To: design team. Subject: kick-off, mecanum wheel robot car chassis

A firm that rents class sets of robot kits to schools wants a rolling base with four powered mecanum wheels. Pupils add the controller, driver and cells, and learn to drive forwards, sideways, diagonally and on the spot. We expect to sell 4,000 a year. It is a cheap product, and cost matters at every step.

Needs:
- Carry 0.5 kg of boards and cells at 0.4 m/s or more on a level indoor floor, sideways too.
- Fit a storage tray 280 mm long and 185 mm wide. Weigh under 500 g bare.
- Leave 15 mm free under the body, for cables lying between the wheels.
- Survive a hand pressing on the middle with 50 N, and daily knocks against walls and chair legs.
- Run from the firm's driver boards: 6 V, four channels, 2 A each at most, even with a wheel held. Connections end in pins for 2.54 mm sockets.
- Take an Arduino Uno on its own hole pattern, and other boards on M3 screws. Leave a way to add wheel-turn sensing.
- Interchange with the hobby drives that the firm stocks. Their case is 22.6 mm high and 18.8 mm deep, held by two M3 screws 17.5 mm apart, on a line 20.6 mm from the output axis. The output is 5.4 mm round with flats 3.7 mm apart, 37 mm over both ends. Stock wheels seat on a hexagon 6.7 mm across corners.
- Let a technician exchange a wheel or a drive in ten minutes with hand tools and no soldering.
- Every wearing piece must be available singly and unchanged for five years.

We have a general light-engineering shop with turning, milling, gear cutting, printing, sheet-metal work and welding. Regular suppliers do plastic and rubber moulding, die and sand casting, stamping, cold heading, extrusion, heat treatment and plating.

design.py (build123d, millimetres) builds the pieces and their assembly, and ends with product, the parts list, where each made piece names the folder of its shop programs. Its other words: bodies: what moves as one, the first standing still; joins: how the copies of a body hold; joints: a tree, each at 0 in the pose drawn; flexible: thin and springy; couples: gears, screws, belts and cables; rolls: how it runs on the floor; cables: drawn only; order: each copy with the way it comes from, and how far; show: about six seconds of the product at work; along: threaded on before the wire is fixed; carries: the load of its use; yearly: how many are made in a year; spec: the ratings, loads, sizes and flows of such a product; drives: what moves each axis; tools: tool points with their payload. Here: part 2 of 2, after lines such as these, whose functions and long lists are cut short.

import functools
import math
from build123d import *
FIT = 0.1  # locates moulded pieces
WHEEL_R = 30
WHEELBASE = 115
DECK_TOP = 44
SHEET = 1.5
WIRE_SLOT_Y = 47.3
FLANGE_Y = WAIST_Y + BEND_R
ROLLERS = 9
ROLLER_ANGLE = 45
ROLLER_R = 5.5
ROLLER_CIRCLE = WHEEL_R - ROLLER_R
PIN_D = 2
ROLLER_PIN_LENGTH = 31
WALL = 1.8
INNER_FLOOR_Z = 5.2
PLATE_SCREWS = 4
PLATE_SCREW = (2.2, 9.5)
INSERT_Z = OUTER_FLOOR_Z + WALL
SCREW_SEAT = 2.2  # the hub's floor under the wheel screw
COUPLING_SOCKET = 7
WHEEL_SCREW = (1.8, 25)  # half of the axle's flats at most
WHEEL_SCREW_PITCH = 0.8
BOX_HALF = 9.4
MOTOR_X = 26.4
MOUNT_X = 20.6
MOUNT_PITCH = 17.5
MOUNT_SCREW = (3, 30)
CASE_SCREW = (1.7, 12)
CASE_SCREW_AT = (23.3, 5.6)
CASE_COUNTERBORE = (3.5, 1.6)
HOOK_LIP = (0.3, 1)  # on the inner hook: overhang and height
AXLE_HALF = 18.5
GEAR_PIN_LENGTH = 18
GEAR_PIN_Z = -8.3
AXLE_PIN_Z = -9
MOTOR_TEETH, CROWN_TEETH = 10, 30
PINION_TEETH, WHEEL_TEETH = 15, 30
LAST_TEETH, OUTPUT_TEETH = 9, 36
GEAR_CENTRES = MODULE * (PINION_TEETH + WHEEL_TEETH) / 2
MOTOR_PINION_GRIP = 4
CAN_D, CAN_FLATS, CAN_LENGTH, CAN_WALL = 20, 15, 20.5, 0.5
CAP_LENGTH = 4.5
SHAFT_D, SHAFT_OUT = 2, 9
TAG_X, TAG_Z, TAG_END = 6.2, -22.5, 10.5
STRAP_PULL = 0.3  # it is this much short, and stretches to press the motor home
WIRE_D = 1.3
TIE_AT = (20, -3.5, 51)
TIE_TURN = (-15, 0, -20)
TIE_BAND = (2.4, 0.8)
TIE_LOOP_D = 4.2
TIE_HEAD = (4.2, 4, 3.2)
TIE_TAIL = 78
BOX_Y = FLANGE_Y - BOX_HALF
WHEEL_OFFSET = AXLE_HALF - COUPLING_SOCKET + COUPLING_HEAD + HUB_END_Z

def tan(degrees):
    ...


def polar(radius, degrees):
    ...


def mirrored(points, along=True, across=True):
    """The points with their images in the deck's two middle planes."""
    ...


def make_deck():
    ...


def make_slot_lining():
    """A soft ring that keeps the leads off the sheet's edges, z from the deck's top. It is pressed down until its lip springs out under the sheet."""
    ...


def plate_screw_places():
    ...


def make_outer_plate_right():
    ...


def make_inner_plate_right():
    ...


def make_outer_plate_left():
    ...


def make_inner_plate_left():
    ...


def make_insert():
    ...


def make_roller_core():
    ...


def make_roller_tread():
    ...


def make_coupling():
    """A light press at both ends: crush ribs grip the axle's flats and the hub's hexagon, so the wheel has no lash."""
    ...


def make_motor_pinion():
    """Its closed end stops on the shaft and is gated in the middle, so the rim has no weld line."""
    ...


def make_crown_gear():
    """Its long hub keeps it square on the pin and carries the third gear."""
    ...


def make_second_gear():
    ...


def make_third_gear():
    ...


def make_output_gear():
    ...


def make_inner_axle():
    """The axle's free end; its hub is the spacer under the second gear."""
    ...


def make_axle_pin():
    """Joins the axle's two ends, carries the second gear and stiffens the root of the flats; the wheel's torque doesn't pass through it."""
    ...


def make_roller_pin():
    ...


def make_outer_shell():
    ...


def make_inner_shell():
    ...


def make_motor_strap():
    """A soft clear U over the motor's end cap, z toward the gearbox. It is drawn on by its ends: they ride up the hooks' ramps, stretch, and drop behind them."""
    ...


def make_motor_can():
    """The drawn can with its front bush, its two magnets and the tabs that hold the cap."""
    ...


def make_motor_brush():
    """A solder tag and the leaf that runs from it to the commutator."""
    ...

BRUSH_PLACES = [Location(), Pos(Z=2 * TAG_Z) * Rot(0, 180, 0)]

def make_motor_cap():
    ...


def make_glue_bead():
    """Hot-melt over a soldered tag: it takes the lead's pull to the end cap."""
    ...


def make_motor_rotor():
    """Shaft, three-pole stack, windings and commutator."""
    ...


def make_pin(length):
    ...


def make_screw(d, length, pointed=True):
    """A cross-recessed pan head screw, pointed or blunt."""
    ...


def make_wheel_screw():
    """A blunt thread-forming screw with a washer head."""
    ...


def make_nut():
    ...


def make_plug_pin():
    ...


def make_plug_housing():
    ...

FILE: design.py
def make_cable_tie():
    """Closed round the bundle, which runs along x, with its tail left on."""
    wide, thick = TIE_BAND
    r = TIE_LOOP_D / 2
    with BuildPart() as tie:
        with BuildSketch(Plane.YZ):
            Circle(r + thick)
            Circle(r, mode=Mode.SUBTRACT)
        extrude(amount=wide / 2, both=True)
        with Locations((0, 0, r)):
            Box(*TIE_HEAD, align=(Align.CENTER, Align.CENTER, Align.MIN))
        fillet(tie.edges().group_by(Axis.Z)[-1], thick / 2)
        with BuildSketch(Plane.XY.offset(r + (TIE_HEAD[2] - thick) / 2)):
            Polygon((wide / 2, 0), (-wide / 2, 0), (-wide / 2, 3 * wide - TIE_TAIL), (-wide / 4, -TIE_TAIL), (wide / 4, -TIE_TAIL), (wide / 2, 3 * wide - TIE_TAIL), align=None)
        extrude(amount=thick)
    return tie.part


# ---------------------------------------------------------------- where things stand

# name, end (+1 front), side (+1 left), the wheel's turn on its axle
CORNERS = [("rear right", -1, -1, 311), ("front right", 1, -1, 94), ("front left", 1, 1, 33), ("rear left", -1, 1, 0)]
RATIOS = [-OUTPUT_TEETH / LAST_TEETH, -WHEEL_TEETH / PINION_TEETH, -WHEEL_TEETH / PINION_TEETH, CROWN_TEETH / MOTOR_TEETH]


def stage_turn(turn, stages):
    return turn * math.prod(RATIOS[:stages]) % 360


BOXES = [Location(Plane((end * WHEELBASE / 2, side * BOX_Y, WHEEL_R), x_dir=(-end, 0, 0), z_dir=(0, side, 0))) for _, end, side, _ in CORNERS]
TURNS = [turn for *_, turn in CORNERS]
HANDS = [end * side for _, end, side, _ in CORNERS]
AXLES = [box * Rot(Z=turn) for box, turn in zip(BOXES, TURNS)]
WHEELS = [axle * Pos(Z=WHEEL_OFFSET) for axle in AXLES]
MOTORS = [box * Location(Plane((MOTOR_X, 0, 0), x_dir=(0, -1, 0), z_dir=(-1, 0, 0))) for box in BOXES]
ROTORS = [motor * Rot(Z=90 + 180 / MOTOR_TEETH - stage_turn(turn, 4)) for motor, turn in zip(MOTORS, TURNS)]
ROLLER_PLACES = [wheel * Rot(Z=k * 360 / ROLLERS) * Pos(X=ROLLER_CIRCLE) * Rot(X=-hand * ROLLER_ANGLE) for wheel, hand in zip(WHEELS, HANDS) for k in range(ROLLERS)]
MOUNTS = [box * Pos(x, y) for box in BOXES for x, y in mirrored([(MOUNT_X, MOUNT_PITCH / 2)], along=False)]
TIE = Pos(TIE_AT) * Rot(Z=TIE_TURN[2]) * Rot(X=TIE_TURN[0])

# Each lead: corner, colour, its plug's foot and the way the plug points
TAG_COLOURS = ["red", "black"]  # the same on every motor
LEADS = [
    (0, "red", (89, -8, 53), (8, 10, -1.5)),
    (0, "black", (75, -26.5, 66.5), (10, 1.5, 9.5)),
    (1, "black", (94, -6.5, 47.5), (8, 4, 6)),
    (1, "red", (81.5, -8, 55.5), (9, 9, -3.5)),
    (2, "red", (81.5, -3.5, 62), (10, 6, 8)),
    (2, "black", (85.5, -1, 60), (2, 15, 1.5)),
    (3, "black", (83, 4, 49), (7, 11, -1)),
    (3, "red", (86, 3.5, 55), (9, 6, 6)),
]
LEFT_ARCH = [((4.5, 38, 49), (0.2, -1, 0.25)), ((8, 13, 51.5), (0.2, -1, 0))]
RIGHT_ARCH = [((4.5, -38, 48.5), (0.3, 1, 0.15)), ((7.5, -15, 49), (0.15, 1, 0.15))]
TIE_SEATS = [polar(1.5, k * 360 / 7) for k in (3, 4, 5, 6, 2)] + [(0, 0)] + [polar(1.5, k * 360 / 7) for k in (0, 1)]
BUNDLE_AT, BUNDLE_END = (48, -6.5, 54.5), (85, -6, 55)
PLUGS = [Location(Plane(foot, x_dir=Vector(way).cross(Vector(0, 0, -1)).normalized() * -1, z_dir=way)) for *_, foot, way in LEADS]

if __name__ == "__main__":
    deck, lining, insert, coupling = make_deck(), make_slot_lining(), make_insert(), make_coupling()
    outer_right, outer_left, inner_right, inner_left = make_outer_plate_right(), make_outer_plate_left(), make_inner_plate_right(), make_inner_plate_left()
    tread, core, roller_pin = make_roller_tread(), make_roller_core(), make_roller_pin()
    outer_shell, inner_shell, strap, gear_pin = make_outer_shell(), make_inner_shell(), make_motor_strap(), make_pin(GEAR_PIN_LENGTH)
    axle_pin, bead = make_axle_pin(), make_glue_bead()
    pinion, crown, second, third, output, inner_axle = make_motor_pinion(), make_crown_gear(), make_second_gear(), make_third_gear(), make_output_gear(), make_inner_axle()
    can, cap, brush, rotor = make_motor_can(), make_motor_cap(), make_motor_brush(), make_motor_rotor()
    plate_screw, wheel_screw, case_screw = make_screw(*PLATE_SCREW), make_wheel_screw(), make_screw(*CASE_SCREW)
    mount_screw, nut = make_screw(*MOUNT_SCREW, pointed=False), make_nut()
    housing, plug_pin, tie = make_plug_housing(), make_plug_pin(), make_cable_tie()
    over = Rot(X=180)
    assembly = Compound(children=[
        Location((0, 0, DECK_TOP)) * deck,  # Deck-1
        *[Pos(x, y, DECK_TOP) * lining for x, y in mirrored([(0, WIRE_SLOT_Y)])],  # Slot lining
        *[box * outer_shell for box in BOXES],  # Outer shell
        *[box * over * inner_shell for box in BOXES],  # Inner shell
        *[box * Pos(x, y, BOX_HALF - CASE_COUNTERBORE[1]) * case_screw for box in BOXES for x, y in mirrored([CASE_SCREW_AT], along=False)],  # Case screw
        *[box * Pos(GEAR_CENTRES, 0, GEAR_PIN_Z) * gear_pin for box in BOXES],  # Gear pin
        *[axle * Pos(Z=AXLE_PIN_Z) * axle_pin for axle in AXLES],  # Axle pin
        *[axle * output for axle in AXLES],  # Output gear
        *[axle * inner_axle for axle in AXLES],  # Inner axle
        *[box * Pos(X=GEAR_CENTRES) * Rot(Z=stage_turn(turn, 1)) * third for box, turn in zip(BOXES, TURNS)],  # Third gear
        *[box * Rot(Z=180 + stage_turn(turn, 2)) * second for box, turn in zip(BOXES, TURNS)],  # Second gear
        *[box * Pos(X=GEAR_CENTRES) * Rot(Z=stage_turn(turn, 3)) * crown for box, turn in zip(BOXES, TURNS)],  # Crown gear
        *[place * Pos(Z=SHAFT_OUT - MOTOR_PINION_GRIP) * pinion for place in ROTORS],  # Motor pinion
        *[place * rotor for place in ROTORS],  # Motor rotor
        *[motor * can for motor in MOTORS],  # Motor can
        *[motor * cap for motor in MOTORS],  # Motor cap
        *[motor * place * brush for motor in MOTORS for place in BRUSH_PLACES],  # Motor terminal
        *[motor * place * bead for motor in MOTORS for place in BRUSH_PLACES],  # Glue bead
        *[motor * Pos(Z=STRAP_PULL - CAN_LENGTH - CAP_LENGTH) * Rot(Z=90) * strap for motor in MOTORS],  # Motor strap
        *[mount * Pos(Z=BOX_HALF + SHEET) * mount_screw for mount in MOUNTS],  # Motor screw
        *[mount * Pos(Z=-BOX_HALF) * over * nut for mount in MOUNTS],  # Motor nut
        *[axle * Pos(Z=AXLE_HALF - COUPLING_SOCKET) * coupling for axle in AXLES],  # Coupling
        *[wheel * over * inner_right for wheel, hand in zip(WHEELS, HANDS) if hand > 0],  # Inner plate right-hand
        *[wheel * over * inner_left for wheel, hand in zip(WHEELS, HANDS) if hand < 0],  # Inner plate left-hand
        *[wheel * outer_right for wheel, hand in zip(WHEELS, HANDS) if hand > 0],  # Outer plate right-hand
        *[wheel * outer_left for wheel, hand in zip(WHEELS, HANDS) if hand < 0],  # Outer plate left-hand
        *[wheel * over * Pos(x, y, INNER_FLOOR_Z + WALL) * plate_screw for wheel in WHEELS for x, y in plate_screw_places()],  # Plate screw
        *[wheel * Pos(Z=INSERT_Z) * insert for wheel in WHEELS],  # Centre insert
        *[wheel * Pos(Z=INSERT_Z + SCREW_SEAT) * wheel_screw for wheel in WHEELS],  # Wheel screw
        *[place * Pos(Z=-ROLLER_PIN_LENGTH / 2) * roller_pin for place in ROLLER_PLACES],  # Roller pin
        *[place * core for place in ROLLER_PLACES],  # Roller core
        *[place * tread for place in ROLLER_PLACES],  # Roller tread
        *[place * housing for place in PLUGS],  # Plug housing
        *[place * plug_pin for place in PLUGS],  # Plug pin
        TIE * tie,  # Cable tie-1
    ])


def xyz(vector):
    return [round(v, 3) for v in vector]


def way(place, x=0, y=0, z=0):
    """A direction of a placed piece, in the product's frame."""
    return (place * Pos(x, y, z)).position - place.position


def copies(name, i, each=1):
    return [f"{name}-{i * each + k + 1}" for k in range(each)]


def put(names, place, travel, x=0, y=0, z=0):
    return {"put": names, "from": xyz(way(place, x, y, z)), "travel": travel}


def hinge(name, on, at, axis):
    return {"name": name, "type": "hinge", "on": on, "moves": name, "at": xyz(at), "axis": xyz(axis)}


def lead(k):
    """From a motor's tag up through the tab's slot, over the deck, through the tie and on to its plug."""
    corner, colour, foot, points = LEADS[k]
    _, end, side, _ = CORNERS[corner]
    start = (MOTORS[corner] * BRUSH_PLACES[TAG_COLOURS.index(colour)] * Pos(TAG_X, TAG_END, TAG_Z)).position
    upper = start.Z > WHEEL_R
    lane = end * (3 if upper else 1)
    in_tie = (TIE * Pos(0, *TIE_SEATS[k])).position
    spread = in_tie - TIE.position
    arch = LEFT_ARCH if side > 0 else RIGHT_ARCH
    route = [(start, (-end * 0.8, side * 0.1, 1) if upper else (-end, side * 0.6, 0.6))]
    if not upper:
        route.append(((2.5 * end, side * (FLANGE_Y + 2.5), WHEEL_R + 2), (-end * 0.2, 0, 1)))
    route.append(((1.5 * lane, side * (WIRE_SLOT_Y + 0.4), DECK_TOP - SHEET / 2), (-end * 0.15 * upper, -side * 0.35, 1)))
    route += [((x + 0.75 * lane, y, z + (0.8 if colour == "red" else -0.6)), heading) for (x, y, z), heading in arch]
    route += [(in_tie, way(TIE, x=1)), (Vector(BUNDLE_AT) + spread * 1.3 + (Vector(foot) - Vector(BUNDLE_END)) * 0.1, (1, -0.12, 0.05)), (foot, points)]
    return {"d": WIRE_D, "finish": f"{colour} plastic", "through": [["frame", xyz(at), xyz(Vector(heading).normalized())] for at, heading in route]}


bodies, joints, couples, joins, drives, order, tyres = {"frame": ["Deck-1"]}, [], [], [], [], [{"put": ["Deck-1"]}], []
for ring in copies("Slot lining", 0, 2):
    joins.append([ring, "Deck-1", "snap"])
    order.append(put([ring], Location(), 15, z=1))
for i, (corner, end, side, _) in enumerate(CORNERS):
    box = BOXES[i]
    one = {name: f"{name}-{i + 1}" for name in ("Outer shell", "Inner shell", "Output gear", "Inner axle", "Third gear", "Second gear", "Crown gear", "Motor pinion", "Motor rotor", "Motor can",
                                                "Motor cap", "Motor strap", "Gear pin", "Axle pin", "Coupling", "Centre insert", "Wheel screw")}
    outer, inner = (f"{plate} plate {'right' if HANDS[i] > 0 else 'left'}-hand-{i // 2 + 1}" for plate in ("Outer", "Inner"))
    beads = copies("Glue bead", i, 2)
    pins, cores, treads = (copies(name, i, ROLLERS) for name in ("Roller pin", "Roller core", "Roller tread"))
    wheel, third, second, crown, rotor = (f"{corner} {part}" for part in ("wheel", "third gear", "second gear", "crown gear", "rotor"))
    pin_at = (box * Pos(X=GEAR_CENTRES)).position

    bodies |= {wheel: [one["Output gear"], one["Inner axle"], one["Axle pin"], one["Coupling"], inner, outer, one["Centre insert"], one["Wheel screw"], *copies("Plate screw", i, PLATE_SCREWS), *pins],
               third: [one["Third gear"]], second: [one["Second gear"]], crown: [one["Crown gear"]], rotor: [one["Motor rotor"], one["Motor pinion"]]}
    # The second gear runs on the turning axle pin; its hinge is given on the frame, about the same line
    joints += [hinge(wheel, "frame", box.position, (0, 1, 0)), hinge(third, "frame", pin_at, (0, 1, 0)), hinge(second, "frame", box.position, (0, 1, 0)),
               hinge(crown, "frame", pin_at, (0, 1, 0)), hinge(rotor, "frame", MOTORS[i].position, way(box, x=side))]
    train = [(wheel, "Output gear"), (third, "Third gear"), (second, "Second gear"), (crown, "Crown gear"), (rotor, "Motor pinion")]
    couples += [{"follows": b, "drive": a, "ratio": ratio, "between": [one[gear_b], one[gear_a]]} for (a, gear_a), (b, gear_b), ratio in zip(train, train[1:], RATIOS)]
    # At 6 V: rated is the torque at best efficiency, peak the stall, speed the free run
    drives.append({"joint": wheel, "by": [one["Motor can"], one["Motor rotor"]], "rated": 0.02, "peak": 0.08, "speed": 1200, "brake": False})
    joins += [[one["Axle pin"], one["Output gear"], "press"], [one["Axle pin"], one["Inner axle"], "press"], [one["Motor pinion"], one["Motor rotor"], "press"],
              [one["Gear pin"], one["Inner shell"], "press"], [one["Coupling"], one["Output gear"], "press"], [one["Coupling"], inner, "press"], *([pin, inner, "press"] for pin in pins),
              [one["Motor strap"], one["Inner shell"], "snap"], [one["Motor strap"], one["Outer shell"], "snap"], *([bead_copy, one["Motor cap"], "glue"] for bead_copy in beads)]
    tyres.append([wheel, *treads])

    pin_steps, roller_steps = [], []
    for k, (pin, core_copy, tread_copy) in enumerate(zip(pins, cores, treads)):
        place, roller = ROLLER_PLACES[i * ROLLERS + k], f"{corner} roller {k + 1}"
        bodies[roller] = [core_copy, tread_copy]
        joints.append(hinge(roller, wheel, place.position, way(place, z=1)))
        joins.append([tread_copy, core_copy, "overmould"])
        pin_steps.append(put([pin], place, 10, z=1))
        roller_steps += [{"group": roller, "steps": [{"put": [core_copy]}, put([tread_copy], place, 30, z=1)]}, put([f"@{roller}"], place, 32, z=1)]

    upper_first = sorted((2 * i, 2 * i + 1), key=lambda k: -MOUNTS[k].position.Z)
    order += [
        {"group": f"{corner} motor", "steps": [{"put": [one["Motor can"], one["Motor cap"], one["Motor rotor"], *copies("Motor terminal", i, 2)]}, put([one["Motor pinion"]], box, 10, x=-1)]},
        {"group": f"{corner} inner axle", "steps": [{"put": [one["Inner axle"]]}, put([one["Axle pin"]], box, 15, z=1)]},
        # Pins, teeth and the axle's bores are greased before the case is closed; grease is no piece
        {"group": f"{corner} gearmotor", "steps": [
            {"put": [one["Inner shell"]]}, put([one["Gear pin"]], box, 20, z=1), put([f"@{corner} inner axle"], box, 30, z=1),
            *(put([piece], box, 25, z=1) for piece in (one["Crown gear"], one["Second gear"], f"@{corner} motor", one["Third gear"], one["Output gear"], one["Outer shell"])),
            put(copies("Case screw", i, 2), box, 20, z=1),
            # The soft strap is gripped by its ends and stretched past the lip, some 10 N a leg; it then draws back against the hooks
            {"put": [one["Motor strap"]], "path": [xyz(way(box, x=-HOOK_LIP[0] - FIT)), xyz(way(box, x=30))]}, {"put": beads, "in_place": "poured"}]},
        {"put": [f"@{corner} gearmotor"], "path": [xyz(way(box, z=-12)), [0, 0, -40]]},
        *(step for k in upper_first for step in (put([f"Motor screw-{k + 1}"], box, 35, z=1), put([f"Motor nut-{k + 1}"], box, 12, z=-1))),
        {"group": f"{corner} wheel", "steps": [{"put": [inner]}, *pin_steps, *roller_steps, put([outer], box, 25, z=1), put(copies("Plate screw", i, PLATE_SCREWS), box, 20, z=-1), put([one["Centre insert"]], box, 15, z=1)]},
        put([one["Coupling"]], box, 15, z=1), put([f"@{corner} wheel"], box, 25, z=1), put([one["Wheel screw"]], box, 35, z=1),
    ]
# The leads come with their plugs on, are soldered before the beads are poured, and go through the slots once the motors are mounted; the plugs stand last
order += [put([f"Plug housing-{k + 1}", f"Plug pin-{k + 1}"], PLUGS[k], 15, z=1) for k in range(len(LEADS))]
order.append({"put": ["Cable tie-1"], "in_place": "tied"})


def made(folder, material, finish):
    return {"folder": folder, "material": material, "finish": finish}


def steered(left, spin):
    """The turns of wheels and rollers that take the chassis so many mm to the left and spin it so many degrees."""
    move = {}
    for corner, end, side, _ in CORNERS:
        along, across = -math.radians(spin) * side * (BOX_Y + WHEEL_OFFSET), left + math.radians(spin) * end * WHEELBASE / 2
        move[f"{corner} wheel"] = round(math.degrees((along - end * side * across / tan(ROLLER_ANGLE)) / WHEEL_R))
        move |= {f"{corner} roller {k + 1}": round(math.degrees(end * across / polar(ROLLER_R, ROLLER_ANGLE)[1])) for k in range(ROLLERS)}
    return move


PAYLOAD = 0.5
MOTOR = "brushed DC motor 130, 3 to 9 V; at 6 V 9600 rpm running free, 2.5 mN m and 1.5 A stalled"
JUMPER = "male jumper plug 2.54 mm, 3 A"
YELLOW, LEMON, WHITE = "#fcc60f plastic", "#e9e43c plastic", "#f2f0e8 plastic"

product = {
    "name": "Four-wheel mecanum robot chassis",
    "yearly": 4000,
    "pieces": {
        "Deck": made("deck", "aluminium 5052-H32", "aluminium"),  # deburred by hand; no machine step
        "Outer plate right-hand": made("outer_plate_right", "ABS", YELLOW),
        "Outer plate left-hand": made("outer_plate_left", "ABS", YELLOW),
        "Inner plate right-hand": made("inner_plate_right", "ABS", YELLOW),
        "Inner plate left-hand": made("inner_plate_left", "ABS", YELLOW),
        "Centre insert": made("insert", "ABS", "#101012 plastic"),
        "Roller core": made("roller_core", "acetal (POM)", YELLOW),
        "Roller pin": made("roller_pin", "cold-heading steel C10C", "zinc steel"),
        "Roller tread": made("roller_tread", "TPE", "black rubber"),
        "Coupling": made("coupling", "ABS", "#b4b4b0 plastic"),
        "Outer shell": made("outer_shell", "ABS", LEMON),
        "Inner shell": made("inner_shell", "ABS", LEMON),
        "Motor pinion": made("motor_pinion", "acetal (POM)", WHITE),
        "Crown gear": made("crown_gear", "acetal (POM)", WHITE),
        "Second gear": made("second_gear", "acetal (POM)", WHITE),
        "Third gear": made("third_gear", "acetal (POM)", WHITE),
        "Output gear": made("output_gear", "acetal (POM)", WHITE),
        "Inner axle": made("inner_axle", "acetal (POM)", WHITE),
        "Axle pin": made("axle_pin", "bolt steel 23MnB4", "steel"),
        "Motor strap": made("motor_strap", "TPU", "clear") | {"flexible": True},
        "Slot lining": made("slot_lining", "TPU", "clear") | {"flexible": True},
        "Motor can": {"bought": MOTOR, "material": "steel", "finish": "zinc steel", "grams": 9},
        "Motor cap": {"bought": MOTOR, "material": "PA6", "finish": "black plastic", "grams": 1},
        "Motor terminal": {"bought": MOTOR, "material": "brass", "finish": "brass", "grams": 0.1},
        "Motor rotor": {"bought": MOTOR, "material": "steel", "finish": "steel", "grams": 7},
        "Gear pin": {"bought": f"ISO2338 {PIN_D}x{GEAR_PIN_LENGTH}"},
        "Plate screw": {"bought": "TAPPING {}x{}".format(*PLATE_SCREW)},
        "Wheel screw": {"bought": "washer-head thread-forming screw for plastics {} x {}, cross recess".format(*WHEEL_SCREW), "material": "steel", "finish": "zinc steel", "grams": 0.6,
                        "threads": [{"male": True, "d": WHEEL_SCREW[0], "pitch": -WHEEL_SCREW_PITCH, "from": [0, 0, 0], "to": [0, 0, -WHEEL_SCREW[1]]}]},
        "Case screw": {"bought": "TAPPING {}x{}".format(*CASE_SCREW)},
        "Motor screw": {"bought": "ISO7045 M{}x{}".format(*MOUNT_SCREW)},
        "Motor nut": {"bought": "ISO4032 M3"},
        "Glue bead": {"bought": "hot-melt glue (EVA resin)", "material": "resin", "finish": "clear", "grams": 0.05},
        "Plug housing": {"bought": JUMPER, "material": "PA6", "finish": "black plastic", "grams": 0.1},
        "Plug pin": {"bought": JUMPER, "material": "brass", "finish": "nickel", "grams": 0.1},
        "Cable tie": {"bought": "nylon cable tie 100 x 2.5", "material": "PA6", "finish": "white plastic", "grams": 0.25},
    },
    "bodies": bodies,
    "joins": joins,
    "joints": joints,
    "couples": couples,
    "drives": drives,
    "tools": [{"on": "Deck-1", "at": [0, 0, DECK_TOP], "payload_kg": PAYLOAD}],
    "rolls": {"along": [1, 0, 0], "wheels": tyres},
    # Supply: one rail of 3 to 9 V (6 V usual), 0.8 A running free and 6 A with all four motors stalled, from the cells, fuse and switch that the user adds.
    # Each motor takes 1.5 A at most from one H-bridge channel of the user's driver, through its own red and black lead (26 AWG) and jumper plugs (3 A):
    # rear right plugs 1 and 2, front right 3 and 4, front left 5 and 6, rear left 7 and 8. The left motors face the other way, so their channels are driven reversed.
    # The kit has no board, brake, encoder, sensor or switch.
    "cables": [lead(k) for k in range(len(LEADS))],
    "order": order,
    "show": [
        {"move": {"roll": 200}, "seconds": 1.8},
        {"move": {"roll": 0}, "seconds": 1.8},
        {"move": steered(100, 0), "seconds": 1.2},  # one diagonal pair against the other
        {"move": steered(100, 45), "seconds": 1.2},  # right against left
    ],
    "carries": [{"on": ["Deck-1"], "newtons": 10 * PAYLOAD}],
    "spec": {"grams": 430, "size": [255, None, None], "volts": 6},
}
